**Two-wheel classroom coding robot, a construction kit**

**Who and why**
- For schools, pupils from 10 years. They slide the robot together from grooved building blocks, then steer it from a tablet by their own code.
- We already mould and pack the block system, so new pieces must join the old ones.

**Must fit our system**
- 15 mm block grid.
- Grooves: 3 mm mouth, 4 mm round channel centred 2.1 mm under the face. Thin pieces have a flat floor 2.75 mm deep.
- Plain 4 mm axles; 2.5 mm plugs.

**Volume and cost**
- 15,000 kits a year.
- Factory cost under €45 per robot, with battery and electronics.

**Driving**
- At least 0.25 m/s on a level floor; turns on the spot.
- Climbs a 10° ramp and stays there when stopped.
- Crosses mat edges 2 mm high.
- 9 V, 2.4 W on a level floor, 1 hour on a charge.
- Charges from a USB-C lead without being taken apart.

**Size and mass**
- Parks in a shelf space 140 mm long, 120 mm wide and 140 mm high, leads plugged in.
- Under 300 g.

**Control**
- Bluetooth; connections for two motors and four sensors.
- Two free places for sensors at the front: one looking ahead, one at the floor ahead.

**Classroom life**
- Built and taken apart by hand, without tools.
- A wheel that is blocked or forced by hand must not damage the drive.
- Pulling out a plug must not open a housing.
- After a fall from a 0.7 m desk it may come apart, but nothing breaks.
- Dry rooms, dusty floors.
- Electric toy standard EN IEC 62115.

# The design

I size the drive for the full 300 g, which is 2.94 N. A 10° ramp then asks 2.94 × sin 10° = 0.51 N, or 0.008 N m at each of two 60 mm wheels. The mat edge is harder. The third support must be small to fit under the chassis, and a 14 mm wheel meeting a 2 mm edge needs a push of about its own load. That decides the grip and the balance more than the motor.

**Fitting two drives into 120 mm**

Two motors side by side across the robot would be the simplest drive. But two 30 mm motor cases end to end, with a 15 mm gear train and a 19 mm tyre at each side, make 128 mm. So the motors lie lengthwise, 30 mm apart, and each turns its wheel through a worm. The robot comes to 106 mm over the tyres.

The worm has a second use: the robot must stay on the ramp, and a spur train would need a brake. With a lead of 1.57 mm on a 5 mm pitch diameter the worm climbs at 5.7°, so friction above about 0.1 keeps the wheel from driving it back. Grease works against that, so it needs a trial.

I take a size 030 can motor, 1.52 mN m at 5,995 rpm on 9 V. The stages are 16 to 1, 21 to 12 and 28 to 14, together 56 to 1. That gives 107 rpm and 0.34 m/s. With 40 percent efficiency assumed, the wheel gets 0.00152 × 56 × 0.4 = 0.034 N m, four times what the ramp asks, and about 0.07 N m at stall. On a floor the tyres slip first, so only a wheel that is held fast stalls the motor.

A hand can also force the wheel against the worm, which won't yield. Each wheel is therefore clamped on its plain 4 mm axle by a four-jaw collet and a wing nut, meant to slip at about 0.1 N m. At that torque the last gear pair carries 0.1 / 0.007 = 14 N, and the tooth root sees about 14 / (4.5 × 0.5 × 0.3) = 21 MPa, which both plastics bear. The slip depends on how hard a pupil tightens the nut. That is the price of a wheel that comes off without tools. It is too high where no hand may damage the drive, and small differences in jaws and axle shift the slip too, so before release the drive needs a slip that doesn't depend on the nut.

**Weight, and the third wheel**

For 9 V I compare six AA cells with a lithium-ion block of 6LR61 size. The cells weigh about 138 g and would take the robot to some 340 g. The block weighs 27 g, charges through its own USB-C socket and holds 9 × 0.34 = 3.1 W h. It wins, although it leaves little reserve for hard driving.

The battery box is 75 mm wide and the tyres leave 69 mm between them, so it lies behind them. The 60 mm square controller could lie flat on the chassis, but standing upright ahead of the axle it offsets the battery. By my mass estimates the caster then carries (48 × 59.5 + 47 × 28 + 32 × 28 − 35 × 15) / 74.75 = 61 g, about a quarter of 230 g. Lying flat, the controller would add another 10 g there.

At 300 g the caster carries 0.78 N. Pulling it over a 2 mm edge takes 0.76 N, against 2.16 N on the drive tyres, so they need a friction of 0.35. To climb the edge themselves they need √(30² − 28²) / 28 = 0.38. I choose soft TPE lugs for that. The caster trails 8 mm behind a 3 mm steel pivot, and its fork clears the floor by 3.5 mm.

**Gears between 2 mm walls**

Each gearbox is a U-shaped frame with walls 16 mm apart. The axle, 5 mm in its bearings, runs straight in the moulded walls. With 1.1 N at a wheel 28.75 mm from the frame's middle, the outer wall takes 1.1 × 37.75 / 18 = 2.3 N, and a forced wheel adds 14 × 21.7 / 18 = 17 N from the gear. Even that is only 1.9 MPa on the bore. Bushes would buy nothing. The gearbox slides up into the motor case until the worm wheel meets the worm, and the floor's push seats it on its front stud.

The overhang has a cost: each wheel loads the slid joints with about 1.1 × 28.75 = 32 N mm, and they may let the wheels lean a little. How far is to be measured before release, on the longer axles too.

**Grooves that can be moulded**

At 15,000 kits a year nearly every plastic shape repays a mould. The groove sets the rules. Blocks part in their middle and are pulled along the groove, so it opens by 0.5° toward both ends and is parallel only over its middle 4.1 mm. The studs are 4.1 mm across in a 4 mm channel and grip there. They are undercut on all four sides, so a block slides on either way round.

Blocks are PA6, which gives a little and survives knocks. Keys, the small gears and the snap axle are acetal, which slides and springs well. The controller has an ABS base and a clear PC lid, so its lamp shows through.

The cost target decides two things. Left and right drives are built from the same pieces, so no mould is made twice in mirror image. Shafts and pins are cold-headed from wire and knurled. Only the worm is turned from bar.

**Leads and small hands**

Three twin leads with twelve plugs join the battery box, controller and motors. The motor leads pass through clips on top of the controller, drop behind it and run down the 10 mm gap between the motor cases. Their plugs sit under the motors in a 3 mm step, and the leads still hang about 9 mm over the floor. Apart from the tyres, that is the lowest point ahead of the caster.

A plug may take 9 to 14 N to pull, by estimate, while the battery lid should open to a fingernail at about 4 N. So the tray, not the lid, holds the socket board, on three pegs staked over it. A 0.75 A resettable fuse sits behind the battery. The controller opens a motor's circuit after a second of stall, and a cut-out in the motor backs it up.

The factory closes motors, gearboxes, controller, battery box and plugs. The pupil joins the front blocks, slides on the two drives and the caster, adds battery box and controller, clamps the wheels and plugs in the leads. Every step is meant to reverse by hand, including a battery change.

**Against the brief**

The model doesn't have these changes yet: it still has the slip that depends on the nut, and it lacks the gear guards, the wheels' move outward and a gearbox 30 mm long.

- Volume: met; the processes suit 15,000 kits.
- Cost: not costed; before release the kit, guards and coupling included, must be priced against the €45. Shared left and right pieces, headed shafts and plain moulded bearings serve it.
- System fit: met on groove (3 and 4 mm), 4 mm axle and 2.5 mm plug. The grid is missed lengthwise: the gearbox is 29 mm long, so front and rear blocks stand 74 mm apart from centre to centre, not 75. Its frame must grow by 1 mm, and the worm's hold on the motor shaft be worked out for that.
- Speed: met against 0.25 m/s. Fuse, diode and bridge leave the motor at least 0.41 × 19 = 7.8 V. At the ramp's torque that still gives 0.34 × (2 × 7.8 / 9 − 0.008 / 0.034) = 0.51 m/s; level driving needs less torque. Turning on the spot: met, with two separate drives.
- Ramp: torque met, 0.008 N m needed against 0.034. Climbing also takes a tyre friction of about 0.3, to be tested, as is holding with greased gears.
- Mat edge: to be tested; the tyres must reach a friction of about 0.4.
- 2.4 W and one hour: to be tested; at that draw the battery lasts 3.1 / 2.4 = 1.3 h. At constant rated torque the motors alone empty the battery in 0.34 / 0.53 = 0.64 h.
- USB-C charging: to be tested. The box has a slot for the plug. On the right motor the small block would leave the widest plugs, 6.5 mm, only 0.05 mm to spare, and hand-slid blocks don't sit that exactly. So it sits on the left motor, which leaves 7.5 + 4.2 − 3.25 = 8.45 mm.
- Size: met, about 121 × 106 × 119 mm with leads, in a space of 140 × 120 × 140 mm.
- Mass: met, about 230 g by estimate against 300 g.
- Control: met for two motor outputs and four inputs; Bluetooth is to be tested, as the board's electronics aren't drawn. There are no encoders, so a straight line depends on how well the motors match.
- Sensor places: met, by a grooved face in front and one underneath turned 15° forward, whose line of sight meets the floor about 20 mm ahead of the wheels' contact.
- No tools: every joint that pupils make is laid out for hands; whether studs and keys slide easily enough, and whether fingers can turn the wing nut in the 9 mm gap between tyre and gearbox, is to be tested.
- Blocked or forced wheel: not met as long as the slip depends on the nut. Still to be worked out is a coupling between output gear and wheel that holds the 0.07 N m of a stalled drive and lets go at about 0.1 N m, however tight the nut is. It is then to be tested, above all with an overtightened nut.
- Plug pull: met at the battery box, where two plugs at 14 N load the peg between them with 28 / 2.8 = 10 MPa, which PA6 bears; to be tested at controller and motors.
- Fall: to be tested.
- Dry rooms: met; the headed steel shafts are nickel-plated, and the motors' bare steel shafts need no plating in dry air.
- Dust: not met; the gears are open above and below, and hair can reach them too. Before release each gearbox needs a guard around all its gears, the outer pair too, in further moulded pieces, the upper one put on once the worm is in. The wheels must move outward for it, so that fingers still reach the wing nut; the shelf leaves (120 − 106) / 2 = 7 mm a side. Still to be worked out are the guards' shape, their hold on the frame, and how far the wheels move on longer axles.
- EN IEC 62115: to be tested, including whether a battery lid that opens by hand is allowed.

design.py (build123d, millimetres) builds the pieces and their assembly, and ends with product, the parts list, where each made piece names the folder of its shop programs. Its other words: bodies: what moves as one, the first standing still; joins: how the copies of a body hold; joints: a tree, each at 0 in the pose drawn; holds_by: the pair that keeps a setting, or hand, or load; stops: copies that meet at the end of a range; couples: gears, screws, belts and cables; rolls: how it runs on the floor; cables: drawn only; order: each copy with the way it comes from, and how far; show: about six seconds of the product at work; along: threaded on before the wire is fixed; yearly: how many are made in a year; spec: the ratings, loads, sizes and flows of such a product; drives: what moves each axis. Part 1 of 3:

FILE: design.py
"""Two-wheel classroom coding robot, slid together from grooved building blocks."""
import math
from functools import cache

from build123d import *


# ---- building system: x points backward, y to the robot's right
GRID = 15
HALF = GRID / 2
THIN = 5                    # thin blocks
DRAFT = 0.5
SLOPE = math.tan(math.radians(DRAFT))
EDGE_R, EDGE_BREAK = 0.4, 0.2
LEAD_IN = 0.3
GROOVE_D, GROOVE_DEPTH = 4, 2.1      # round channel, and its centre under the face
GROOVE_MOUTH, GROOVE_FLOOR = 3, 2.75  # thin pieces have a flat floor
SEAT = 2.05                 # half length of the groove's parallel middle
TENON_GRIP = 0.1            # interference in the groove
GRIP = 0.06                 # interference of gears, bushes and sockets; the knurls under the gears are drawn plain
LATCH_PLAY = 0.15           # behind each barb
TENON_NECK, TENON_H = 2.9, 2.6
INSERT_BORE, INSERT_L, INSERT_BARB = 3, 6.5, 0.1
WING_W, WING_L, WING_H = 1.2, 11, 1
KEY_L = 12
CORNER_WALL, CORNER_TOP, CORNER_NOTCH = 3, 1.5, 1.5
CROSS_L = 2 * GRID - 0.2
WEDGE_ANGLE, WEDGE_THIN = 15, 3.75
RISER_HOLE = (2.4, 1.4)
CLIP_L, CLIP_RISE, CLIP_R, CLIP_BORE, CLIP_SLIT, CLIP_FOOT = 7.5, 7.7, 4.2, 5.6, 1.6, 3.7

# ---- chassis
TYRE_D = 60
AXLE_X, AXLE_Z = 22.5, TYRE_D / 2
DECK = AXLE_Z + HALF
TRACK = 87.5
DRIVE_Y = GRID
MOTOR_X, MOTOR_L, MOTOR_W = 44, 30, 20
REAR_X = MOTOR_X + MOTOR_L + HALF
PIVOT_X = REAR_X + HALF + HALF / 2
TOP_BLOCK_X = 48.2
RISER_Y = 1.5 * GRID

# ---- caster
CASTER_D, CASTER_W, TRAIL = 14, 8, 8
SWIVEL_AHEAD = 3.5          # of the pivot block's middle
FORK_TOP, FORK_PLATE, FORK_BOSS = AXLE_Z - HALF - 0.05, 2.5, 7.6
FORK_W, FORK_LEG, FORK_EYE, FORK_FRONT, FORK_RING = 13, 2, 3.5, 4, 0.4
AXLE_D, AXLE_BORE = 4, 4.2
PIN_L, PIN_HEAD_D, PIN_HEAD_H = 19, 6.2, 2
PIN_NECK, PIN_SLIT, PIN_BARB_W, FORK_LIP = 3.2, (1.4, 8), 2, (3.3, 5.4)
PIVOT_D, PIVOT_L, PIVOT_HEAD, PIVOT_PLAY, THRUST_D = 3, 20, (4.6, 0.8), 0.4, 4.8
PIVOT_SEAT = 5.5            # floor of the counterbore over the block's middle
PIVOT_CORE = (4.8, 4.7, 2.6)   # core holes in the block's corners: x, y, diameter
SPACER_D, SPACER_L, SPACER_SLIT = 7, 5, 1.5

# ---- gearbox, 56 to 1
MODULE, PRESSURE_ANGLE, BACKLASH, ROOT_R = 0.5, 20, 0.06, 0.15
OUTPUT_TEETH, PINION_TEETH, SECOND_TEETH, FIRST_TEETH, WORM_WHEEL_TEETH = 28, 14, 21, 12, 16
PINION_SHIFT, FIRST_SHIFT = 0.2, 0.3
WORM_WHEEL_FACE, SECOND_FACE, OUTPUT_FACE, PINION_FACE = 4, 4, 4.5, 5.2
ADDENDUM, LONG_ADDENDUM, DEDENDUM = 0.95, 1.15, 1.4
WORM_PITCH_D, WORM_LEAD, WORM_TIP, WORM_L = 5, math.pi * MODULE, 2.7, 8
WORM_ROOT_GAP = 0.42
WORM_BORE, SHAFT_KNURL = 2, (2.04, 7.5)   # the motor shaft's knurled end: diameter, length
SHAFT_X = MODULE * (OUTPUT_TEETH + PINION_TEETH) / 2
SECOND_CENTRES = MODULE * (SECOND_TEETH + FIRST_TEETH) / 2
PIN_DROP = (WORM_PITCH_D + MODULE * WORM_WHEEL_TEETH) / 2
SECOND_ANGLE = math.degrees(math.asin(PIN_DROP / SECOND_CENTRES))
PIN_X = SHAFT_X + SECOND_CENTRES * math.cos(math.radians(SECOND_ANGLE))
RATIO = WORM_WHEEL_TEETH * SECOND_TEETH / FIRST_TEETH * OUTPUT_TEETH / PINION_TEETH
FRAME_WALL, FRAME_FLANGE, FRAME_LUG = 2, 1.5, 3
END_PLAY, GATE_ROOM = 0.15, 0.5
SLEEVE_D, GATE_NOTCH = 4.6, 1.6   # the worm wheel's sleeve, and the width of the notch for its gate
GEAR_PIN_D, GEAR_PIN_L, GEAR_PIN_HEAD = 2, 20, (3.2, 0.7)
SHAFT_D, SHAFT_TIP_D, SHAFT_L, SHAFT_HEAD = 3, 2, 25.5, (4.6, 0.8)
JOURNAL_D, AXLE_L, AXLE_HEAD = 5, 40, (7, 1.2)
OUTPUT_HUB_D, OUTPUT_L = 8, 5.8
TONGUE_Y, TONGUE_TOP = 6.9, 5.5

# ---- motor case, and a can motor of size 030
CASE_WALL, CASE_FRONT = 1.4, 4
CAN_D, CAN_FLATS, CAN_L, CAN_BOSS_D, MOTOR_SHAFT_D, MOTOR_SHAFT_OUT = 15.5, 12, 18.6, 5, 2, 12
CAN_TAG, ARMATURE = (5.5, 3.4), (9.6, 9)
CRUSH, RIB_W, RIB_X, RIB_Y = 0.05, 0.8, (6.5, 21), 4   # ribs that grip the can
CASE_LUG, CASE_HOOK = (13.5, 4, -5.9), (25.9, 3, 1.4)   # the cover's catches: x, width, height of the sill
CASE_BARB, CASE_BARB_H, CASE_HOOK_T = 0.4, 1, 0.7
CASE_VENT = (26, 4.3, 2.4)
MOTOR_SOCKET_X, SOCKET_LIP = 25.9, 0.6
PLUG_WELL, WELL_WALL = 3, 0.8   # the plugs stand in a step of the cover, to keep their leads off the floor
MOTOR_RPM, MOTOR_TORQUE = 5995, 0.00152
GEAR_EFFICIENCY = 0.4       # with worm, teeth and journals greased at the factory (silicone grease, NLGI 2)

# ---- wheels
RIM_D, RIM_W, DISH_D, RIM_WEB, RIM_BOSS_D, RIM_BOSS_TOP = 30, 16.2, 25.2, 2, 7, 2.9
RIM_BAND_D, RIM_BAND_W = 31.6, 10.8   # between the tyre's beads
COLLET_D, COLLET_PITCH, COLLET_THREAD, COLLET_END = 9, 1, -6, -10.5
COLLET_TIP_D, COLLET_CONE, COLLET_SLIT, COLLET_ROOT = 6, 12, 1.4, -2
JAW_L, JAW_GRIP, COLLET_BORE = 3.2, 0.04, 4.1
HUB_D, HUB_FACE, HUB_FLANGE = 24, -6.3, 1.6
NUT_D, NUT_TOP, NUT_THREAD, NUT_END = 12.4, -2.2, -7.2, -11.2
NUT_WING_T, NUT_WING_END, NUT_WING_ANGLE = 2, -12.2, -45
TYRE_BORE = 29                        # drawn at its free size, although it is stretched over the rim
TYRE_SIDE = ((TYRE_BORE / 2, 8), (20, 9.4), (24, 8.8))       # radius, half width
TYRE_TREAD = ((25.5, 7.3), (26.3, 5), (27, 0))
TYRE_ROOM = ((TYRE_BORE / 2, 5.5), (20, 6.9), (22.6, 6.6), (23.5, 5.6), (24, 4), (24.5, 0))
LUGS, LUG_PHASE, LUG_SHOULDER, LUG_DRAFT = 15, 11.7, (28.8, 8.1), 7
LUG_OUTLINE = ((10, -2.5), (4.3, -1), (-1.1, 3.5), (-1.2, 5), (0.3, 5.3), (4.8, 2.9), (10, 2.4))   # across, round

# ---- plugs and sockets, 2.5 mm system
SOCKET_D, SOCKET_BORE, SOCKET_L, SOCKET_DEPTH, SOCKET_TAIL_D, SOCKET_TAIL_L = 3.4, 2.5, 7.7, 6.6, 1.7, 2.2
SOCKET_PITCH, SOCKET_HOLE = 7.7, 3.9
PLUG_L, PLUG_W, PLUG_H, PLUG_COVER, PLUG_WALL = 11.7, 4.4, 5.9, 0.9, 0.7
PLUG_PIN_D, PLUG_PIN_L, PIN_T, PIN_CURL = 2.58, 6, 0.2, 298   # a rolled spring pin for a 2.5 socket
PIN_FROM, TAB_TO, PIN_HEEL, TUBE_END, TUBE_END_CURL = -10.2, -1.3, 0.25, -2.8, 220
CROSS_GAP, CROSS_TOP, CROSS_R, CROSS_END = 2.44, 0.45, 0.4, -6.8   # two cheeks grip a second plug's pin in the cross hole
CRIMPS = ((-8.6, -7.2, 0.1, 0.22, 70), (PIN_FROM, -9, 0.45, 0.2, 90))   # wings round the 0.14 mm2 core and its insulation: from, to, inside radius, flat, angle while open
PLUG_WINDOWS, PLUG_WINDOW_L, PLUG_WINDOW_Y = (-7.9, -2.9), 1.2, (0.5, 1.35)
PLUG_BARB, PLUG_FLOOR = 0.38, 0.8
PLUG_STOP = (0.4, 1.2)      # shoulders behind the contact's cheeks: how far they stand off the walls, length at the floor
PLUG_CROSS_Z, PLUG_CROSS_D, PLUG_EYE_Z, PLUG_EYE_X = -4.3, 2.6, -6.6, 1.05
PLUG_CHEEK, PLUG_NICK = (0.8, 1.7), (0.6, 0.45)   # the cover's cheek at its foot and top, and the nick under it: depth, width
WIRE_D = 1.1

# ---- controller: its own x to the right, y up, z from its back to its face
CTRL, CTRL_H, BASE_H, CTRL_WALL = 60, 15, 12, 1.5
CTRL_Z = DECK + 2 * THIN + CTRL / 2
CTRL_GROOVES = tuple(k * GRID for k in (-1.5, -0.5, 0.5, 1.5))
CTRL_LATCH_Y, CTRL_LATCH_W, CTRL_LATCH_Z, CTRL_WINDOW = 15, 4.4, 8.5, (5.6, 1.2)
BARB = 0.45
PRY_NOTCH = (8.5, 3)
BOARD_T, BOARD_W, BOARD_H = 1.6, 56.2, 51.6
BOARD_TOP = CTRL_H - 0.3 - SOCKET_L
COLUMNS = tuple(k * SOCKET_PITCH for k in (-3, -1, 1, 3))
ROWS = tuple(0.4 + k * SOCKET_PITCH for k in (-3, -2, 2, 3))
INPUT_SOCKETS = [(x, y) for x in COLUMNS for y in ROWS[:2]]
PLUGGED_SOCKETS = [(x, y) for x in (COLUMNS[0], COLUMNS[2], COLUMNS[3]) for y in ROWS[2:]]   # supply, motor 1, motor 2
OUT_SOCKET = (-13, ROWS[3])
CTRL_SOCKETS = [*INPUT_SOCKETS, *PLUGGED_SOCKETS, OUT_SOCKET]
TAIL_HOLE = 1.9
BUTTON, BUTTON_D, BUTTON_FLANGE, BUTTON_TRAVEL, BUTTON_PLAY = (-2.3, 21), 7, 0.9, 0.25, 0.35
TACT, TACT_H, TACT_STEM_D, TACT_STEM_H, TACT_LEGS = 6, 3.5, 3.5, 6.5, (6.5, 4.5)   # 6 mm tactile switch
LAMP = (-13.4, 7.8)
USB_Y, USB_W, USB_H = -5.8, 8.4, 4.4       # mini-B socket
JACK_Y, JACK_W, JACK_H = 6.3, 8.6, 6       # DC jack
USB_X, JACK_X = -23.4, -23.5
POST_D, PEG_D, PEG_HOLE = 2.6, 1.9, 2.1
CTRL_POSTS = ((-15.4, -19), (15.4, -19), (-18, 20), (15.4, 24))
CTRL_PEGS = ((-8.5, 17), (26, -10.5))
CTRL_RESTS = ((-25.5, 0.3), (3, 12))
LID_RIB = (-17.8, -11.4, 11)

# ---- battery box for a 9 V block, IEC 6LR61
BOX_X, BOX_W, BOX_L, BOX_H, TRAY_H, BOX_WALL, BOX_TOP = 82, 30, 75, 22.5, 15, 1.5, 1.2
BOX_LOW, BOX_STEP = 18.5, (17.5, 21.3)
BOX_GROOVES = tuple(k * GRID for k in (-2, -1, 0, 1, 2))
BOX_LATCH_Y, BOX_LATCH_W, BOX_LATCH_Z, BOX_WINDOW = (-29.3, -3.2), 7.4, 13.5, (5.4, 1.2)
BOX_TAB_T, BOX_TAB_ROOT, BOX_TAB_SLIT = 0.65, 19, 0.6
BOX_BARB, BOX_RAMP = 0.36, 0.3
NAIL_NOTCH = (-16, 10, 1.4, 0.8)           # in the rear wall, under the seam: y, width, height, depth
CHARGE_PORT, CHARGE_LAMP = (4.2, 11.4), (9.5, 15.6)
CHARGE_SLOT = (7, 13, 1)                   # widened to let the 6.5 x 12.35 overmould of a USB Type-C plug reach the battery
CELL_W, CELL_H, CELL_L, CELL_BODY, CELL_POLES = 26.5, 17.5, 48.5, 46.4, 12.7
CELL_Y, CELL_Z = -35.8, 3.7
SWITCH, SWITCH_TRAVEL, KNOB, KNOB_TOP = (-1.8, 28.75), 2.5, (4.8, 2.3), 21
SWITCH_BODY, SWITCH_LEGS = (13, 6.6, 6), (4, 3.2)
BOX_SOCKETS = ((11.2, 33), (11.2, 24.5))
BOX_BOARD = (-13.1, 13.1, 22, 35.6)
BOX_BOARD_TOP = BOX_LOW - 0.3 - SOCKET_L
BOX_POSTS, BOX_PEGS = ((7.2, 28.75),), ((-10.7, 24.5), (-10.7, 33), (11.2, 28.75))
STAKE_D, STAKE_H, STUD_H = 3.2, 1, 1.5 * PEG_D
LEAF_T, LEAF_W, LEAF_R, LEAF_L, LEAF_TIP, LEAF_LEAN, LEAF_BACK = 0.25, 4, 1.2, 7.8, 2, 6, 46
LEAF_HEAD, FOOT_BARB = (7.5, 1.2), 0.2     # the head spans the battery's hollow minus pole
LEAF_PRELOAD = 20                          # degrees that the free bow stands open: 3 at the crest, 4.3 N on a battery 48.5 long and 1.3 N on one of 46.5
FOOT_W, FOOT_H, FOOT_NECK, TAG_W, TAG_H, TAG_HOLE, TAG_HOLE_H = 9.6, 3.6, 15.4, 2.2, 6.6, 0.9, 5.4
TAG_X, FOOT_RIB = (FOOT_W - TAG_W) / 2, 2.9
BOX_PADS = [(s * (CELL_POLES / 2 - TAG_X), 23.6) for s in (1, -1)]

X, Y, Z = Vector(1, 0, 0), Vector(0, 1, 0), Vector(0, 0, 1)
SIDES = (-1, 1)


# ---------------------------------------------------------------- shared features
def oblong(x0, x1, y0, y1, r=0):
    with BuildSketch() as sk:
        with Locations(((x0 + x1) / 2, (y0 + y1) / 2)):
            RectangleRounded(abs(x1 - x0), abs(y1 - y0), r) if r else Rectangle(abs(x1 - x0), abs(y1 - y0))
    return sk.sketch


def centred(x, y, w, h, r=0):
    return oblong(x - w / 2, x + w / 2, y - h / 2, y + h / 2, r)


def disc(x, y, d):
    with BuildSketch() as sk:
        with Locations((x, y)):
            Circle(d / 2)
    return sk.sketch


def outline(*points):
    with BuildSketch() as sk:
        with BuildLine():
            Polyline(*points, close=True)
        make_face()
    return sk.sketch


def drafted(sketch, start, *ends, angle=DRAFT, on=Plane.XY):
    """The sketch at height start, drawn to each end and narrowing by the angle on the way."""
    with BuildPart() as p:
        for end in ends:
            way = Z if end > start else -Z
            for face in sketch.faces():
                solid = Solid.extrude(Pos(0, 0, start) * face, (0, 0, end - start))
                if angle:
                    solid = solid.draft([f for f in solid.faces() if abs(f.normal_at().Z) < 0.5], Plane((0, 0, start), z_dir=way), angle)
                add(solid)
    return on * p.part


def prism(sketch, start, end, on=Plane.XY):
    return drafted(sketch, start, end, angle=0, on=on)


def turned(*points):
    """A profile of (radius, height) points, revolved about Z."""
    with BuildPart() as p:
        revolve(Plane.XZ * outline(*points), Axis.Z)
    return p.part


def bore(d, z0, z1, both=True):
    """A hole with a lead-in at its upper mouth, or at both."""
    r = d / 2
    lower = [(r + LEAD_IN, z0), (r, z0 + LEAD_IN)] if both else [(r, z0)]
    return turned((0, z0), *lower, (r, z1 - LEAD_IN), (r + LEAD_IN, z1), (0, z1))


def brick(w, d, h):
    """A block parted in its middle plane, with broken edges."""
    with BuildPart() as p:
        add(drafted(centred(0, 0, w, d, EDGE_R), 0, h / 2, -h / 2))
        ends = p.edges().group_by(Axis.Z)
        chamfer(ends[0] + ends[-1], EDGE_BREAK)
    return p.part


def on_face(point, normal, along):
    """Where a groove or tenon sits: its Y points out of the face, its Z along the slide."""
    return Location(Plane(point, normal.cross(along), along))


@cache
def groove(start, end, flat=False, blind=False, past=1, seat=(-SEAT, SEAT)):
    """The undercut groove: parallel over its seat, opening by the draft to a lead-in at each open end."""
    def mouth(t, s, way):
        more = (abs(t - s) - LEAD_IN) * SLOPE
        return [(s, 0), (t - way * LEAD_IN, more), (t, more + LEAD_IN / 2), (t + way * past, more + LEAD_IN / 2)]
    rows = mouth(start, seat[0], -1)[::-1] + ([(end, 0)] if blind else mouth(end, seat[1], 1))
    first, last = rows[0][0], rows[-1][0]
    with BuildPart() as p:
        add(Pos(0, -GROOVE_DEPTH) * turned((0, first), *[(GROOVE_D / 2 + g, t) for t, g in rows], (0, last)))
        lips = [(GROOVE_MOUTH / 2 + g, t) for t, g in rows]
        add(prism(outline(*lips, *[(-x, t) for x, t in lips[::-1]]), -1, GROOVE_DEPTH, Plane.XZ))
        if flat:
            floor = outline(*[(-GROOVE_FLOOR - min(g, 0.1), t) for t, g in rows], (-GRID, last), (-GRID, first))
            add(prism(floor, -GROOVE_D, GROOVE_D, Plane.YZ), mode=Mode.SUBTRACT)
    return p.part


@cache
def tenon_profile():
    with BuildSketch() as sk:
        with Locations((0, GROOVE_DEPTH)):
            Circle((GROOVE_D + TENON_GRIP) / 2)
        add(oblong(-TENON_NECK / 2, TENON_NECK / 2, -0.3, GROOVE_DEPTH))
        add(oblong(-GROOVE_D, GROOVE_D, TENON_H, GRID), mode=Mode.SUBTRACT)
    return sk.sketch


@cache
def tenon():
    """Undercut on all four sides, so that it slides into a groove either way."""
    with BuildPart() as p:
        extrude(tenon_profile(), GROOVE_D, both=True)
        extrude(tenon_profile().rotate(Axis.Y, 90), GROOVE_D, both=True, mode=Mode.INTERSECT)
    return p.part


def tongue(start, end):
    """The tenon's section drawn out to a rail, with a lead-in at both ends."""
    wide, narrow = GROOVE_D / 2 + 0.2, GROOVE_D / 2 - LEAD_IN
    edge = [(narrow, start), (wide, start + 1), (wide, end - 1), (narrow, end)]
    with BuildPart() as p:
        add(prism(tenon_profile(), start, end))
        add(prism(outline(*edge, *[(-x, t) for x, t in edge[::-1]]), -GROOVE_D, 1, Plane.XZ), mode=Mode.INTERSECT)
    return p.part


def gear_outline(teeth, shift=0, addendum=ADDENDUM):
    """Involute teeth with rounded roots; one is centred on +X."""
    alpha = math.radians(PRESSURE_ANGLE)
    pitch = MODULE * teeth / 2
    base, tip, root = pitch * math.cos(alpha), pitch + MODULE * (addendum + shift), pitch - MODULE * (DEDENDUM - shift)
    thick = MODULE * (math.pi / 2 + 2 * shift * math.tan(alpha)) - BACKLASH
    involute = lambda a: math.tan(a) - a
    half = lambda r: thick / (2 * pitch) + involute(alpha) - involute(math.acos(min(base / r, 1)))
    polar = lambda r, a: (r * math.cos(a), r * math.sin(a))
    step, blend = 2 * math.pi / teeth, math.asin(ROOT_R / (root + ROOT_R))
    radii = [base + (tip - base) * (k / 4) ** 1.5 for k in range(5)]
    edges = []
    for a in (k * step for k in range(teeth)):
        for side in SIDES:
            edges.append(Edge.make_spline([Vector(polar(r, a + side * half(r))) for r in radii]))
            flank = a + side * half(base)
            foot = Vector(polar((root + ROOT_R) * math.cos(blend), flank))
            edges.append(Edge.make_line(foot, polar(base, flank)))
            edges.append(Edge.make_tangent_arc(foot, -foot, polar(root, flank + side * blend)))
        edges.append(Edge.make_three_point_arc(polar(tip, a - half(tip)), polar(tip, a), polar(tip, a + half(tip))))
        edges.append(Edge.make_three_point_arc(polar(root, a + half(base) + blend), polar(root, a + step / 2), polar(root, a + step - half(base) - blend)))
    return Face(Wire(edges))


# ---------------------------------------------------------------- building blocks
BLOCK_SIDES = [on_face(n * HALF, n, Z) for n in (X, Y, -X, -Y)]
BLOCK_END = on_face(-Z * HALF, -Z, X)


def wings(play=0):
    with BuildSketch() as sk:
        Rectangle(WING_L + play, WING_W + play)
        Rectangle(WING_W + play, WING_L + play)
    return sk.sketch


@cache
def make_block_15():
    with BuildPart() as p:
        add(brick(GRID, GRID, GRID))
        with Locations(*BLOCK_SIDES, BLOCK_END):
            add(groove(-HALF, HALF), mode=Mode.SUBTRACT)
        add(prism(wings(0.1).rotate(Axis.Z, 45), HALF - WING_H, HALF), mode=Mode.SUBTRACT)
        r, floor = INSERT_BORE / 2, HALF - INSERT_L - 2
        add(turned((0, floor), (r, floor), (r, HALF - LEAD_IN), (r + LEAD_IN, HALF), (0, HALF)), mode=Mode.SUBTRACT)
    return p.part


@cache
def make_tenon_insert():
    """Three barbs bite into the block; four wings lie in its end face and keep the tenon square."""
    r = INSERT_BORE / 2
    barbs = [point for z in (-2.4, -3.7, -5) for point in ((r - 0.15, z), (r + INSERT_BARB, z), (r + INSERT_BARB, z - 0.4))]
    with BuildPart() as p:
        add(Rot(0, 0, 45) * on_face((0, 0, 0), Z, X) * tenon())
        split(bisect_by=Plane.XY, keep=Keep.TOP)
        add(prism(wings(), -WING_H, 0))
        add(turned((0, 0), (r, 0), (r, -2), *barbs, (r - LEAD_IN, -INSERT_L), (0, -INSERT_L)))
    return p.part


@cache
def make_block_7():
    with BuildPart() as p:
        add(brick(GRID, HALF, GRID))
        with Locations(on_face(Y * HALF / 2, Y, Z), *BLOCK_SIDES[::2]):
            add(groove(-HALF, HALF), mode=Mode.SUBTRACT)
    return p.part


@cache
def make_nose_block():
    with BuildPart() as p:
        add(brick(GRID, THIN, GRID))
        add(on_face(Y * THIN / 2, Y, Z) * groove(-HALF, HALF, flat=True), mode=Mode.SUBTRACT)
        add(on_face(-Y * THIN / 2, -Y, Z) * tenon())
    return p.part


@cache
def make_riser_block():
    with BuildPart() as p:
        add(brick(GRID, THIN, GRID))
        with Locations(*[on_face(Y * s * THIN / 2, Y * s, Z) for s in SIDES]):
            add(tenon())
        add(drafted(centred(0, 0, *RISER_HOLE), 0, HALF, -HALF, angle=-DRAFT), mode=Mode.SUBTRACT)
    return p.part


# two grooves on top, open to the front, and one underneath, open to the rear
CROSS_GROOVES = [*[on_face((s * HALF, THIN / 2, 0), Y, Z) for s in SIDES], on_face((0, -THIN / 2, 0), -Y, -Z)]


def stopped_groove():
    return groove(-HALF, SEAT, flat=True, blind=True, seat=(SEAT - 2.8, SEAT))


@cache
def make_cross_block():
    with BuildPart() as p:
        add(brick(CROSS_L, THIN, GRID))
        with Locations(*CROSS_GROOVES):
            add(stopped_groove(), mode=Mode.SUBTRACT)
    return p.part


def corner_room():
    return drafted(oblong(-GRID, HALF - CORNER_WALL, -GRID, HALF - CORNER_WALL), -HALF - 1, HALF - CORNER_TOP)


def corner_notch():
    return drafted(centred(HALF - CORNER_WALL, HALF - CORNER_WALL, 2 * CORNER_NOTCH, 2 * CORNER_NOTCH), HALF + 1, CORNER_TOP - HALF)


@cache
def make_corner_block():
    with BuildPart() as p:
        add(brick(GRID, GRID, GRID))
        add(corner_room(), mode=Mode.SUBTRACT)
        add(corner_notch(), mode=Mode.SUBTRACT)
        with Locations(*BLOCK_SIDES[:2], on_face(Z * HALF, Z, X)):
            add(tenon())
    return p.part


@cache
def make_wedge_block():
    """The tenon's face lies on y = 0; the grooved face is turned from it about an apex in front."""
    apex = WEDGE_THIN / 2 / math.sin(math.radians(WEDGE_ANGLE / 2))
    turn = math.radians(WEDGE_ANGLE)
    low = lambda r: (r * math.cos(turn) - apex - HALF, -r * math.sin(turn))
    with BuildPart() as p:
        with BuildSketch(mode=Mode.PRIVATE) as side:
            add(outline((-HALF, 0), low(apex), low(apex + GRID), (HALF, 0)))
            fillet(side.vertices(), EDGE_R)
        add(drafted(side.sketch, 0, HALF, -HALF))
        add(on_face(low(apex + HALF), (-Y).rotate(Axis.Z, -WEDGE_ANGLE), Z) * groove(-HALF, HALF), mode=Mode.SUBTRACT)
        add(tenon())
    return p.part


@cache
def make_link_key():
    with BuildPart() as p:
        add(tongue(-KEY_L / 2, KEY_L / 2))
        mirror(about=Plane.XZ)
    return p.part


@cache
def make_cable_clip():
    w = HALF - 0.05
    with BuildPart() as p:
        with BuildSketch(mode=Mode.PRIVATE) as sk:
            add(outline((-w, 0), (w, 0), (w, 0.5), (CLIP_R, CLIP_FOOT), (CLIP_R, CLIP_RISE), (-CLIP_R, CLIP_RISE), (-CLIP_R, CLIP_FOOT), (-w, 0.5)))
            add(disc(0, CLIP_RISE, 2 * CLIP_R))
            add(disc(0, CLIP_RISE, CLIP_BORE), mode=Mode.SUBTRACT)
            top = CLIP_RISE + CLIP_R
            add(outline((-CLIP_SLIT / 2, CLIP_RISE), (CLIP_SLIT / 2, CLIP_RISE), (CLIP_SLIT / 2 + 0.2, top), (-CLIP_SLIT / 2 - 0.2, top)), mode=Mode.SUBTRACT)
        add(drafted(sk.sketch, 0, CLIP_L / 2, -CLIP_L / 2))
        ends = p.edges().group_by(Axis.Z)
        chamfer(ends[0] + ends[-1], EDGE_BREAK)
        add(on_face((0, 0, 0), -Y, Z) * tenon())
    return p.part


# ---------------------------------------------------------------- caster
def pivot_cores():
    x, y, d = PIVOT_CORE
    return [drafted(disc(s * x, t * y, d), -HALF, PIVOT_SEAT - 0.5) for s in SIDES for t in SIDES]


@cache
def make_pivot_block():
    """It has two bores, so that it fits either way round; the caster runs in the front one."""
    with BuildPart() as p:
        add(brick(GRID, GRID, GRID))
        with Locations(*BLOCK_SIDES[1::2]):
            add(groove(-HALF, HALF, flat=True), mode=Mode.SUBTRACT)
        with GridLocations(2 * SWIVEL_AHEAD, 0, 2, 1):
            add(bore(PIVOT_D + 0.2, -HALF, PIVOT_SEAT, both=False), mode=Mode.SUBTRACT)
            add(drafted(disc(0, 0, PIVOT_HEAD[0] + 0.6), PIVOT_SEAT, HALF, angle=-DRAFT), mode=Mode.SUBTRACT)
        add(pivot_cores(), mode=Mode.SUBTRACT)
    return p.part


@cache
def make_pivot_pin():
    """Knurled where it sits in the fork, on whose floor it stops."""
    with BuildPart() as p:
        revolve(Plane.XZ * outline(*headed_profile(PIVOT_D, PIVOT_L, PIVOT_HEAD)), Axis.Z)
    return p.part


@cache
def make_snap_axle():
    """The support wheel's axle: its slit tip springs open behind the lip in the far leg, and ramps on its barbs let it pull out again."""
    r, head, neck = AXLE_D / 2, PIN_HEAD_D / 2, PIN_NECK / 2
    middle = -SPACER_L - FORK_W / 2
    step, catch = middle - CASTER_W / 2, middle - FORK_LIP[1]
    crest = catch - (r - neck)
    with BuildPart() as p:
        add(turned((0, PIN_HEAD_H), (head, PIN_HEAD_H), (head, 0), (r, 0), (r, step + 0.2), (neck, step - 0.2), (neck, catch), (r, crest), (r, crest - 0.15),
                   (neck - LEAD_IN, -PIN_L), (0, -PIN_L)))
        fillet(p.edges().group_by(Axis.Z)[-1], EDGE_R)
        add(prism(centred(0, 0, PIN_HEAD_D, PIN_SLIT[0]), -PIN_L, PIN_SLIT[1] - PIN_L), mode=Mode.SUBTRACT)
        for s in SIDES:
            add(prism(oblong(s * PIN_BARB_W / 2, s * AXLE_D, -AXLE_D, AXLE_D), -PIN_L, catch), mode=Mode.SUBTRACT)
    return p.part


FORK_DROP = CASTER_D / 2 - FORK_TOP
PIVOT_TOP = AXLE_Z + PIVOT_SEAT + PIVOT_PLAY
FORK_SEAT = PIVOT_TOP - PIVOT_L - FORK_TOP


def fork_hole(side):
    """A plain hole in the near leg; a lip in the far one."""
    inner, outer, r, lip = FORK_W / 2 - FORK_LEG - 0.3, FORK_W / 2 - 0.05, AXLE_BORE / 2, FORK_LIP[0] / 2
    lipped = turned((0, inner), (lip, inner), (lip, FORK_LIP[1]), (r, FORK_LIP[1]), (r, outer), (0, outer))
    return Location((TRAIL, 0, FORK_DROP), (-90 * side, 0, 0)) * (lipped if side > 0 else bore(AXLE_D + 0.15, inner, outer, both=False))


def fork_bore():
    return bore(PIVOT_D - GRIP, FORK_SEAT, 0, both=False)


@cache
def make_fork():
    """Its origin is the top of the thrust ring, on the pivot's axis."""
    top, rear = -FORK_RING, TRAIL + FORK_EYE
    with BuildPart() as p:
        with BuildSketch(mode=Mode.PRIVATE) as side:
            add(disc(TRAIL, FORK_DROP, 2 * FORK_EYE))
            lean = Vector(FORK_EYE, 0).rotate(Axis.Z, 210)
            add(outline((-FORK_FRONT, top), (-FORK_FRONT + 0.05, top - FORK_PLATE), (TRAIL + lean.X, FORK_DROP + lean.Y), (rear, FORK_DROP), (rear + 0.15, top)))
        add(prism(side.sketch, -FORK_W, FORK_W, Plane.XZ))
        add(drafted(centred(0, 0, 2 * GRID, FORK_W), top, -FORK_TOP), mode=Mode.INTERSECT)
        add(drafted(centred(0, 0, 2 * GRID, FORK_W - 2 * FORK_LEG - 0.3), top - FORK_PLATE, -FORK_TOP, angle=-DRAFT), mode=Mode.SUBTRACT)
        add(drafted(disc(0, 0, 2 * PIVOT_D), top - 1, -FORK_BOSS))
        add(prism(disc(0, 0, THRUST_D), top, 0))
        add(fork_bore(), mode=Mode.SUBTRACT)
        add([fork_hole(s) for s in SIDES], mode=Mode.SUBTRACT)
    return p.part


@cache
def make_support_wheel():
    r, w, hub = CASTER_D / 2, CASTER_W / 2, AXLE_BORE / 2
    with BuildPart() as p:
        with BuildSketch(Plane.XZ):
            with BuildLine():
                Polyline((r - 0.9, w), (r - 2.1, w), (r - 2.2, 1), (hub + 1.4, 1), (hub + 1.3, w + 0.25), (hub + LEAD_IN, w + 0.25), (hub, w - 0.05), (hub, 0))
                mirror(about=Plane.XZ)
                ThreePointArc((r - 0.9, w), (r, 0), (r - 0.9, -w))
            make_face()
        revolve(axis=Axis.Z)
    return p.part


@cache
def make_spacer():
    """A slit bush that grips the axle."""
    with BuildPart() as p:
        add(drafted(disc(0, 0, SPACER_D), 0, SPACER_L / 2, -SPACER_L / 2))
        ends = p.edges().group_by(Axis.Z)
        chamfer(ends[0] + ends[-1], EDGE_BREAK)
        add(bore(AXLE_D - GRIP, -SPACER_L / 2, SPACER_L / 2), mode=Mode.SUBTRACT)
        add(drafted(oblong(-SPACER_SLIT / 2, SPACER_SLIT / 2, 0, SPACER_D), 0, SPACER_L, -SPACER_L, angle=-DRAFT), mode=Mode.SUBTRACT)
    return p.part


# ---------------------------------------------------------------- motor; the origin is the middle of the case's front face
CASE_IN_W, CASE_IN_H = MOTOR_W / 2 - CASE_WALL, CAN_FLATS / 2 + 0.1
CAN_END = CASE_FRONT + 0.05 + CAN_L
MOTOR_SOCKETS = [(MOTOR_SOCKET_X, s * SOCKET_PITCH / 2) for s in SIDES]
WELL_Z = PLUG_WELL - HALF
WELL_TOP = PLUG_WELL - CASE_IN_H
MOTOR_SOCKET_Z = WELL_Z + SOCKET_LIP + SOCKET_L
CASE_GROOVES = [on_face((0, s * TONGUE_Y, 0), -X, Z) for s in SIDES]
COVER_OUT = CASE_IN_W - 0.1


def crush_rib(face, wall, across, on):
    """An upright rib from the ceiling, with a lead-in at its foot; face and wall lie along the first axis of on."""
    side = outline((wall, CASE_IN_H + 0.1), (face, CASE_IN_H + 0.1), (face, WELL_TOP + 1.5), (face + math.copysign(LEAD_IN, wall - face), WELL_TOP), (wall, WELL_TOP))
    return prism(side, across - RIB_W / 2, across + RIB_W / 2, on)


def flat_ribs(side):
    """Two ribs that press on one of the can's flats."""
    with BuildPart() as p:
        with BuildSketch(Plane.XY.offset(side * (CAN_FLATS / 2 - CRUSH))):
            with Locations(*[(x, 0) for x in RIB_X]):
                Rectangle(RIB_W, 2 * RIB_Y)
        extrude(amount=side * 0.3)
    return p.part


def case_room(past=1):
    """The room for the can, the slot for its boss and the grooves for the gearbox, all open below. Ribs grip the can on every side."""
    with BuildPart() as p:
        add(drafted(oblong(CASE_FRONT - 0.12, MOTOR_L - CASE_WALL + 0.1, -CASE_IN_W, CASE_IN_W), -HALF, CASE_IN_H))
        add(flat_ribs(1), mode=Mode.SUBTRACT)
        for s in SIDES:
            add(drafted(oblong(CAN_END - CRUSH, CAN_END + 1.1, s * 6.8, s * MOTOR_W), CASE_IN_H + 0.1, WELL_TOP), mode=Mode.SUBTRACT)  # stops behind the can, on which the cover also rests
            add(crush_rib(CAN_END - CAN_L + CRUSH, CASE_FRONT - 0.5, s * RIB_Y, Plane.XZ), mode=Mode.SUBTRACT)
            for x in RIB_X:
                add(crush_rib(s * (CAN_D / 2 - CRUSH), s * MOTOR_W / 2, x, Plane.YZ), mode=Mode.SUBTRACT)
        r = CAN_BOSS_D / 2 + 0.05
        with BuildSketch(Plane.YZ.offset(-1)):
            Circle(r)
            add(outline((-r, 0), (-r - 0.1, -HALF), (r + 0.1, -HALF), (r, 0)))
        extrude(amount=CASE_FRONT + 2)
        with Locations(*CASE_GROOVES):
            add(groove(-HALF, TONGUE_TOP, flat=True, blind=True, past=past))
    return p.part


@cache
def make_motor_case():
    with BuildPart() as p:
        add(Location((MOTOR_L / 2, 0, 0), (90, 0, 0)) * brick(MOTOR_L, GRID, MOTOR_W))
        add(on_face(Z * HALF, Z, X) * tongue(0, MOTOR_L))
        add(on_face(X * MOTOR_L, X, Z) * tenon())
        add(case_room(), mode=Mode.SUBTRACT)
        with BuildSketch(Plane.XZ.offset(CASE_IN_W - 0.3), Plane.XZ.offset(-MOTOR_W / 2 - 0.1)):
            for x, w, sill in (CASE_LUG, CASE_HOOK):
                with Locations((x, sill)):
                    Rectangle(w + 0.4, CASE_BARB_H + 0.1, align=(Align.CENTER, Align.MIN))
            with Locations(CASE_VENT[:2]):
                Circle(CASE_VENT[2] / 2)
        extrude(amount=CASE_WALL + 0.4, mode=Mode.SUBTRACT)
    return p.part


@cache
def make_motor_cover():
    """Beside the can, the case's walls spring over two stiff lugs near their rim; behind it, two hooks have room to bend."""
    top, out, step, rear = -CASE_IN_H, COVER_OUT, CAN_END + 0.05, MOTOR_L - CASE_WALL
    with BuildPart() as p:
        add(prism(oblong(CASE_FRONT, step, -out, out), -HALF, top))
        add(prism(oblong(step, step + WELL_WALL, -out, out), -HALF, WELL_TOP))
        add(prism(oblong(step, rear, -out, out), WELL_Z, WELL_TOP))
        add(flat_ribs(-1))
        add(prism(oblong(0.2, CASE_FRONT, -CAN_BOSS_D / 2, CAN_BOSS_D / 2), -HALF, top))
        add(drafted(oblong(2.5, CASE_FRONT - 0.05, -CAN_BOSS_D / 2, CAN_BOSS_D / 2), top, -CAN_BOSS_D / 2 - 0.05))
        for (x, w, sill), foot, t in ((CASE_LUG, top, CASE_WALL), (CASE_HOOK, WELL_TOP, CASE_HOOK_T)):
            tip = sill + CASE_BARB_H
            catch = [(out - t - 0.1, foot), (out, foot), (out, sill), (out + CASE_BARB, sill), (out + CASE_BARB, sill + 0.2), (out - 0.05, tip), (out - t, tip)]
            for s in SIDES:
                add(prism(outline(*[(s * y, z) for y, z in catch]), x - w / 2, x + w / 2, Plane.YZ))
        r, seat, boss = (SOCKET_D - GRIP) / 2, WELL_Z + SOCKET_LIP, WELL_TOP + 3
        with Locations(*MOTOR_SOCKETS):
            add(drafted(disc(0, 0, 5.2), WELL_TOP, boss))
            add(turned((0, WELL_Z), (1.7, WELL_Z), (1.4, WELL_Z + LEAD_IN), (1.4, seat), (r, seat), (r, boss - 0.2), (r + 0.2, boss), (0, boss)), mode=Mode.SUBTRACT)
    return p.part


@cache
def make_motor_stator():
    """Can, end cap and tags; the origin is the middle of the can's front face, the shaft points to -X."""
    with BuildPart() as p:
        with BuildSketch(Plane.YZ):
            Circle(CAN_D / 2)
            Rectangle(CAN_D, CAN_FLATS, mode=Mode.INTERSECT)
        extrude(amount=CAN_L)
        fillet(p.edges().group_by(Axis.X)[0], 0.6)
        add(prism(disc(0, 0, CAN_BOSS_D), -1.4, 0, Plane.YZ))
        add(prism(disc(0, 0, 4), CAN_L, CAN_L + 0.5, Plane.YZ))
        for s in SIDES:
            add(prism(centred(s * CAN_TAG[0], CAN_TAG[1], 0.4, 1.6), CAN_L, CAN_L + 1.4, Plane.YZ))
        add(prism(disc(0, 0, MOTOR_SHAFT_D + 0.06), -1.4, CAN_L - 0.4, Plane.YZ), mode=Mode.SUBTRACT)
        add(prism(disc(0, 0, ARMATURE[0] + 0.6), 0.9, CAN_L - 1.6, Plane.YZ), mode=Mode.SUBTRACT)
    return p.part


@cache
def make_motor_rotor():
    with BuildPart() as p:
        add(prism(disc(0, 0, MOTOR_SHAFT_D), -MOTOR_SHAFT_OUT, CAN_L - 0.5, Plane.YZ))
        add(prism(disc(0, 0, SHAFT_KNURL[0]), -MOTOR_SHAFT_OUT, SHAFT_KNURL[1] - MOTOR_SHAFT_OUT, Plane.YZ))
        chamfer(p.edges().group_by(Axis.X)[0], LEAD_IN)
        add(prism(disc(0, 0, 3.2), 1, CAN_L - 2.2, Plane.YZ))  # thrust collar and commutator
        add(prism(disc(0, 0, ARMATURE[0]), 2.5, 2.5 + ARMATURE[1], Plane.YZ))
    return p.part


# ---------------------------------------------------------------- gearbox
WORM_TIP_R, WORM_ROOT_R = WORM_PITCH_D / 2 + MODULE, WORM_PITCH_D / 2 - 1.25 * MODULE
FRAME_OUT, FRAME_IN = MOTOR_W / 2, MOTOR_W / 2 - FRAME_WALL
FRAME_FRONT, FRAME_REAR = GRID - AXLE_X, MOTOR_X - AXLE_X
FRAME_BORES = ((0, 0, JOURNAL_D + 0.2), (SHAFT_X, 0, SHAFT_D + 0.15), (PIN_X, -PIN_DROP, GEAR_PIN_D - GRIP))
FRAME_GROOVE = on_face(X * FRAME_FRONT, -X, -Z)
SECOND_FROM = WORM_TIP_R + 0.5
SHOULDER = 2 * (FRAME_OUT + END_PLAY)   # from under a shaft's head: its outer gear stops here, and leaves the end play


@cache
def make_worm():
    """Single start, right hand; its origin is where it meets the wheel."""
    over = WORM_TIP_R + 0.2
    flank = WORM_ROOT_GAP / 2 + (over - WORM_ROOT_R) * math.tan(math.radians(PRESSURE_ANGLE))
    gap = Plane.XZ * outline((WORM_ROOT_R, -WORM_ROOT_GAP / 2), (over, -flank), (over, flank), (WORM_ROOT_R, WORM_ROOT_GAP / 2))
    with BuildPart() as one_turn:
        with BuildLine() as path:
            Helix(WORM_LEAD, WORM_LEAD, WORM_PITCH_D / 2)
        sweep(gap, path.wire(), is_frenet=True)
    end = WORM_L - WORM_TIP
    with BuildPart() as p:
        add(turned((0, -WORM_TIP), (WORM_TIP_R, -WORM_TIP), (WORM_TIP_R, end), (0, end)).rotate(Axis.Z, 100))
        for k in range(-3, 4):
            add(Pos(0, 0, k * WORM_LEAD) * one_turn.part, mode=Mode.SUBTRACT, clean=False)
        r = WORM_BORE / 2
        add(turned((0, -WORM_TIP), (r, -WORM_TIP), (r, end - LEAD_IN), (r + LEAD_IN, end), (0, end)), mode=Mode.SUBTRACT, clean=False)
    return p.part


def frame_bores(side):
    return [Location((x, 0, z), (-90 * side, 0, 0)) * bore(d, FRAME_IN - 0.2, FRAME_OUT + 0.05, both=False) for x, z, d in FRAME_BORES]


@cache
def make_gearbox_frame():
    """Its origin is the middle of the wheel axle's bore."""
    flange, boss = FRAME_REAR - FRAME_FLANGE, FRAME_FRONT + GROOVE_FLOOR + 1.3
    half = [(FRAME_FRONT, FRAME_OUT), (FRAME_REAR, FRAME_OUT), (FRAME_REAR, TONGUE_Y - 2), (flange, TONGUE_Y - 2), (flange, FRAME_IN),
            (FRAME_FRONT + FRAME_WALL, FRAME_IN), (FRAME_FRONT + FRAME_WALL, 3.4), (boss, 3.4)]
    low = PIN_DROP + FRAME_LUG
    with BuildPart() as p:
        add(drafted(outline(*half, *[(x, -y) for x, y in half[::-1]]), 0, HALF, -low))
        with BuildSketch(Plane.XZ):
            add(oblong(FRAME_FRONT - 1, FRAME_REAR + 1, -HALF, HALF))
            add(disc(PIN_X, -PIN_DROP, 2 * FRAME_LUG))
        extrude(amount=MOTOR_W, both=True, mode=Mode.INTERSECT)
        with Locations(*[on_face((FRAME_REAR, s * TONGUE_Y, 0), X, Z) for s in SIDES]):
            add(tongue(-HALF, TONGUE_TOP))
        add(FRAME_GROOVE * stopped_groove(), mode=Mode.SUBTRACT)
        for s in SIDES:
            add(frame_bores(s), mode=Mode.SUBTRACT)
    return p.part


@cache
def make_worm_wheel():
    """Worm wheel and first pinion in one; its sleeve runs between the walls, and the gate's mark lies in a notch of its end. The teeth are straight, as the worm's lead is only 6 degrees."""
    end = FRAME_IN - END_PLAY
    with BuildPart() as p:
        add(prism(gear_outline(WORM_WHEEL_TEETH), -WORM_WHEEL_FACE / 2, WORM_WHEEL_FACE / 2))
        add(prism(gear_outline(FIRST_TEETH, FIRST_SHIFT), WORM_WHEEL_FACE / 2, SECOND_FROM + SECOND_FACE))
        add(drafted(disc(0, 0, SLEEVE_D), 0, end, -end))
        add(bore(GEAR_PIN_D + 0.15, -end, end), mode=Mode.SUBTRACT)
        add(prism(centred(0, 0, 2 * SLEEVE_D, GATE_NOTCH), -end, GATE_ROOM - end), mode=Mode.SUBTRACT)
    return p.part


@cache
def make_second_wheel():
    """Its hub rests on the outer wall while the shaft is pressed in up to its head."""
    end = FRAME_IN - END_PLAY - SECOND_FROM
    with BuildPart() as p:
        add(prism(gear_outline(SECOND_TEETH, -FIRST_SHIFT, LONG_ADDENDUM), 0, SECOND_FACE))
        add(drafted(disc(0, 0, 2 * SHAFT_D), SECOND_FACE, end))
        add(bore(SHAFT_D - GRIP, 0, end), mode=Mode.SUBTRACT)
    return p.part


@cache
def make_pinion():
    with BuildPart() as p:
        add(prism(gear_outline(PINION_TEETH, PINION_SHIFT), 0, PINION_FACE))
        add(bore(SHAFT_TIP_D - GRIP, 0, PINION_FACE), mode=Mode.SUBTRACT)
    return p.part


@cache
def make_output_gear():
    with BuildPart() as p:
        add(prism(gear_outline(OUTPUT_TEETH, -PINION_SHIFT, LONG_ADDENDUM), LEAD_IN, LEAD_IN + OUTPUT_FACE))
        add(drafted(disc(0, 0, OUTPUT_HUB_D), LEAD_IN, 0, OUTPUT_L))
        add(bore(AXLE_D - GRIP, 0, OUTPUT_L), mode=Mode.SUBTRACT)
    return p.part


def headed_profile(d, length, head, journal=None):
    """A cold-headed shaft: the head lies under z = 0. A thicker journal ends at the shoulder."""
    r, rim, high = d / 2, head[0] / 2, head[1]
    neck = [(journal / 2, 0), (journal / 2, SHOULDER), (r, SHOULDER)] if journal else [(r, 0)]
    return [(0, -high), (rim - 0.2, -high), (rim, 0.2 - high), (rim, 0), *neck, (r, length - 0.4), (r - LEAD_IN, length), (0, length)]


@cache
def make_gear_shaft():
    """Knurled under the second gear and the pinion; the pinion's knurl passes freely through the second gear."""
    with BuildPart() as p:
        revolve(Plane.XZ * outline(*headed_profile(SHAFT_TIP_D, SHAFT_L, SHAFT_HEAD, SHAFT_D)), Axis.Z)
    return p.part


@cache
def make_axle():
    """Knurled under the output gear; its end is the building system's plain 4 mm axle."""
    with BuildPart() as p:
        revolve(Plane.XZ * outline(*headed_profile(AXLE_D, AXLE_L, AXLE_HEAD, JOURNAL_D)), Axis.Z)
    return p.part


@cache
def make_gear_pin():
    """Knurled under its head, in the frame's inner wall."""
    with BuildPart() as p:
        revolve(Plane.XZ * outline(*headed_profile(GEAR_PIN_D, GEAR_PIN_L, GEAR_PIN_HEAD)), Axis.Z)
    return p.part


# ---------------------------------------------------------------- wheel; the origin is the tyre's middle, Z points outward
WHEEL_Y = TRACK / 2 - DRIVE_Y
RIM_SEAT = AXLE_L - FRAME_OUT - END_PLAY - WHEEL_Y   # the wheel is pushed on until the axle meets this floor


def cone_r(z):
    """Of the collet's jaws, and of the hub that closes them."""
    return COLLET_TIP_D / 2 + (z - COLLET_END) * math.tan(math.radians(COLLET_CONE))


def nut_bore():
    r = COLLET_D / 2
    return turned((0, NUT_TOP), (r + LEAD_IN, NUT_TOP), (r, NUT_TOP - LEAD_IN), (r, NUT_THREAD), (cone_r(NUT_THREAD), NUT_THREAD), (cone_r(NUT_END), NUT_END), (0, NUT_END))


@cache
def make_hub():
    """The wing nut of the rim's collet. Finger tight (0.2 N m), the wheel holds 0.1 N m: more than the drive gives, and less than its teeth bear."""
    back = HUB_FACE + HUB_FLANGE
    with BuildPart() as p:
        add(drafted(disc(0, 0, HUB_D), back, HUB_FACE))
        fillet(p.edges().group_by(Axis.Z)[0], 0.6)
        add(drafted(disc(0, 0, NUT_D), back, NUT_TOP))
        add(drafted(disc(0, 0, NUT_D), HUB_FACE, NUT_END, angle=COLLET_CONE))
        for s in SIDES:
            add(drafted(oblong(s * COLLET_D / 2, s * (HUB_D / 2 - 0.8), -NUT_WING_T / 2, NUT_WING_T / 2, 0.6), HUB_FACE, NUT_WING_END, angle=2))
        add(nut_bore(), mode=Mode.SUBTRACT)
    return p.part

@cache
def make_rim():
    r, w, dish, web, band, boss = RIM_D / 2, RIM_W / 2, DISH_D / 2, RIM_WEB / 2, RIM_BAND_D / 2, RIM_BOSS_D / 2
    with BuildPart() as p:
        with BuildSketch(Plane.XZ) as sk:
            with BuildLine():
                Polyline((0, web), (dish - 0.4, web), (dish, w), (r - 0.3, w), (r, w - 0.3), (r, RIM_BAND_W / 2), (band - 0.1, RIM_BAND_W / 2 - 0.5), (band, 0))
                mirror(about=Plane.XZ)
                Line((0, web), (0, -web))
            make_face()
            fillet([v for v in sk.vertices() if abs(v.X - dish + 0.4) < 0.01], 1.5)
        revolve(axis=Axis.Z)
        add(turned((0, 0), (boss + 0.1, 0), (boss, RIM_BOSS_TOP - 0.2), (boss - 0.2, RIM_BOSS_TOP), (2, RIM_BOSS_TOP), (2, RIM_BOSS_TOP - 0.7), (0, RIM_BOSS_TOP - 0.7)))
        thread, jaw, guide, neck = COLLET_D / 2, (AXLE_D - JAW_GRIP) / 2, COLLET_BORE / 2, COLLET_THREAD - COLLET_PITCH / 2
        add(turned((0, -web), (thread, -web), (thread + (COLLET_THREAD + web) * SLOPE, COLLET_THREAD), (cone_r(neck), neck), (cone_r(COLLET_END), COLLET_END), (0, COLLET_END)))
        add(turned((0, COLLET_END), (jaw + LEAD_IN, COLLET_END), (jaw, COLLET_END + LEAD_IN), (jaw, COLLET_END + JAW_L), (guide + (RIM_SEAT - COLLET_THREAD) * SLOPE, COLLET_THREAD),
                   (guide, RIM_SEAT), (0, RIM_SEAT)), mode=Mode.SUBTRACT)
        with PolarLocations(0, 2, angular_range=180):
            add(drafted(centred(0, 0, 2 * COLLET_D, COLLET_SLIT), COLLET_END, COLLET_ROOT), mode=Mode.SUBTRACT)
    return p.part


def lug():
    """One lug of the outer row, standing on +X."""
    foot, sweep_angle = 22, 4
    a, b, c, d, e, f, g = [(s - TYRE_D / 2 * math.radians(sweep_angle), z) for z, s in LUG_OUTLINE]
    with BuildSketch() as top:
        with BuildLine():
            ThreePointArc(a, b, c)
            ThreePointArc(c, d, e)
            ThreePointArc(e, f, g)
            Line(g, a)
        make_face()
    with BuildPart() as p:
        add(drafted(top.sketch, TYRE_D / 2, foot, angle=-LUG_DRAFT, on=Plane.YZ))
        with BuildSketch(Plane.XZ):
            r, w = LUG_SHOULDER
            with BuildLine():
                ThreePointArc((r, w), (TYRE_D / 2 - 0.01, 0), (r, -w))
                Polyline((r, w), (23.2, w + 0.7), (23.2, 7.5), (25, 4), (25.4, 0), (25, -4), (23.2, -7.5), (23.2, -w - 0.7), (r, -w))
            make_face()
        revolve(axis=Axis.Z, mode=Mode.INTERSECT)
    return p.part.rotate(Axis.Z, sweep_angle)


def tyre_section(points):
    with BuildSketch() as sk:
        with BuildLine():
            ring = [*points, *[(r, -z) for r, z in points[-2::-1]]]
            for k in range(0, len(ring) - 1, 2):
                ThreePointArc(*ring[k:k + 3])
            Line(ring[0], ring[-1])
        make_face()
    return sk.sketch


@cache
def make_tyre():
    one, pitch = lug(), 360 / LUGS
    with BuildPart() as p:
        revolve(Plane.XZ * tyre_section(TYRE_SIDE + TYRE_TREAD), Axis.Z)
        revolve(Plane.XZ * tyre_section(TYRE_ROOM), Axis.Z, mode=Mode.SUBTRACT)
        for row, phase in ((one, LUG_PHASE), (one.mirror(Plane.XY), LUG_PHASE + pitch / 2)):
            with PolarLocations(0, LUGS, start_angle=phase):
                add(row, clean=False)
    return p.part


# ---------------------------------------------------------------- sockets and plugs
def socket_profile():
    """The shoulder that stands on the board lies on z = 0."""
    r, hole, tail = SOCKET_D / 2, SOCKET_BORE / 2, SOCKET_TAIL_D / 2
    return [(0, -SOCKET_TAIL_L), (tail - 0.2, -SOCKET_TAIL_L), (tail, LEAD_IN - SOCKET_TAIL_L), (tail, 0), (r - 0.2, 0), (r, 0.2), (r, SOCKET_L),
            (hole + 0.15, SOCKET_L), (hole, SOCKET_L - LEAD_IN), (hole, SOCKET_L - SOCKET_DEPTH), (0, SOCKET_L - SOCKET_DEPTH)]


@cache
def make_socket():
    with BuildPart() as p:
        revolve(Plane.XZ * outline(*socket_profile()), Axis.Z)
    return p.part


PIN_MID = (PLUG_PIN_D - PIN_T) / 2
CROSS_FLOOR = CROSS_GAP / 2 - CROSS_R   # half width of the flat between the cheeks
CROSS_RISE = CROSS_TOP + PLUG_PIN_D / 2 - PIN_T - CROSS_R
CROSS_NOTCH = [(PLUG_CROSS_Z - half, PLUG_CROSS_Z + half) for half in (1.4, 1.05)]   # in the floor, and in the bend under the long cheek
CROSS_FRONT = TUBE_END - 0.4            # of the short cheek


def wing(side, root, radius, angle, flat, z0, z1):
    """A strip of the contact's floor that is bent up at root, and runs on for flat."""
    with BuildPart() as p:
        with BuildSketch(Plane.XY.offset(z0)):
            with BuildLine():
                bend = JernArc((side * root, -PIN_MID), (side, 0), radius + PIN_T / 2, side * angle)
                if flat:
                    Line(bend @ 1, bend @ 1 + (bend % 1) * flat)
            trace(line_width=PIN_T)
        extrude(amount=z1 - z0, dir=Z)
    return p.part


def open_wing(radius, flat, angle):
    """Inside radius and straight length of a crimp wing that still stands open."""
    opened = max(radius, CROSS_R)
    return opened, math.pi * (radius + PIN_T / 2) + flat - math.radians(angle) * (opened + PIN_T / 2)


def plug_contact(crimped):
    """The plug's front face lies on z = 0. From the tip: the rolled pin, the cross socket's cheeks, which also keep it in the plug, and two pairs of crimp wings."""
    low, tube = -PLUG_PIN_D / 2, PIN_MID - PIN_T / 2
    with BuildPart() as p:
        with BuildSketch(Plane.XZ.offset(-low)):
            add(oblong(-PIN_HEEL, 0, TAB_TO, PLUG_PIN_L))
            add(oblong(-CROSS_FLOOR, 0, CROSS_NOTCH[0][1], TAB_TO))
            add(oblong(-CROSS_FLOOR, CROSS_FLOOR, CROSS_END, CROSS_NOTCH[0][0]))
            add(oblong(-PIN_HEEL, PIN_HEEL, PIN_FROM, CROSS_END))
        extrude(amount=PIN_T, dir=Y)
        add(wing(1, 0, tube, PIN_CURL, PIN_HEEL, TAB_TO, PLUG_PIN_L))
        add(wing(1, 0, tube, TUBE_END_CURL, 0, TUBE_END, TAB_TO))
        for side, front, notch in ((-1, TAB_TO, CROSS_NOTCH[1]), (1, CROSS_FRONT, (CROSS_NOTCH[0][0], CROSS_FRONT))):
            cheek = wing(side, CROSS_FLOOR, CROSS_R, 90, CROSS_RISE, CROSS_END, front)
            add(cheek - prism(oblong(-PLUG_W, PLUG_W, -PLUG_H, CROSS_TOP - CROSS_RISE), *notch))
        for z0, z1, radius, flat, angle in CRIMPS:
            opened, upright = open_wing(radius, flat, angle)
            for s in SIDES:
                add(wing(s, PIN_HEEL, radius, 180, flat, z0, z1) if crimped else wing(s, PIN_HEEL, opened, angle, upright, z0, z1))
    return p.part


@cache
def make_plug_pin():
    return plug_contact(crimped=True)


PLUG_SEAM, PLUG_IN = PLUG_H / 2 - PLUG_COVER, PLUG_W / 2 - PLUG_WALL


def cover_side():
    """The cover's share of the plug's side, as (y, z): a plate, and a cheek at the front."""
    return outline((PLUG_SEAM, -PLUG_L), (PLUG_H / 2, -PLUG_L), (PLUG_H / 2, 0), (0, 0), (0, -PLUG_CHEEK[0]), (PLUG_SEAM, -PLUG_CHEEK[1]))


def trough(r, z0, z1, top):
    with BuildPart() as p:
        with BuildSketch(Plane.XY.offset(z0)):
            Circle(r)
            add(oblong(-r, r, 0, top))
        extrude(amount=z1 - z0)
    return p.part


def plug_stop(side):
    """A shoulder behind one of the contact's cheeks: it takes the push into a socket, which the crimps' necks can't bear."""
    (proud, length), floor, face, top = PLUG_STOP, PLUG_FLOOR - PLUG_H / 2, CROSS_END - 0.05, CROSS_TOP + EDGE_BREAK
    gusset = outline((floor, face), (CROSS_TOP, face), (top, face - EDGE_BREAK), (top, face - 2 * EDGE_BREAK), (floor, face - length))
    return prism(gusset, side * (PLUG_IN - proud), side * PLUG_IN, Plane.YZ)


def plug_room():
    """Beds for the pin and the cover's rear block; between them the trough is deep, so that its walls give way to the barbs."""
    bed = PLUG_PIN_D / 2 + 0.05
    with BuildPart() as p:
        with BuildSketch(Plane.XY.offset(PIN_FROM - 0.05)):
            add(oblong(-PLUG_IN, PLUG_IN, PLUG_FLOOR - PLUG_H / 2, PLUG_H))
            add(oblong(-0.4, 0.4, -PLUG_H, -bed), mode=Mode.SUBTRACT)  # ridge under the pin
        extrude(amount=TAB_TO - PIN_FROM + 0.15)
        add([plug_stop(s) for s in SIDES], mode=Mode.SUBTRACT)
        add(trough(bed, TAB_TO, 0, PLUG_H))
        add(Pos(0, -0.6) * trough(PLUG_IN, -PLUG_L, PIN_FROM - 0.05, PLUG_H + 0.6))
    return p.part


def plug_windows(past=0.1):
    with BuildPart() as p:
        with BuildSketch(Plane.YZ.offset(PLUG_IN)):
            for z in PLUG_WINDOWS:
                add(oblong(*PLUG_WINDOW_Y, z - PLUG_WINDOW_L / 2, z + PLUG_WINDOW_L / 2))
        extrude(amount=PLUG_WALL + past)
    return p.part
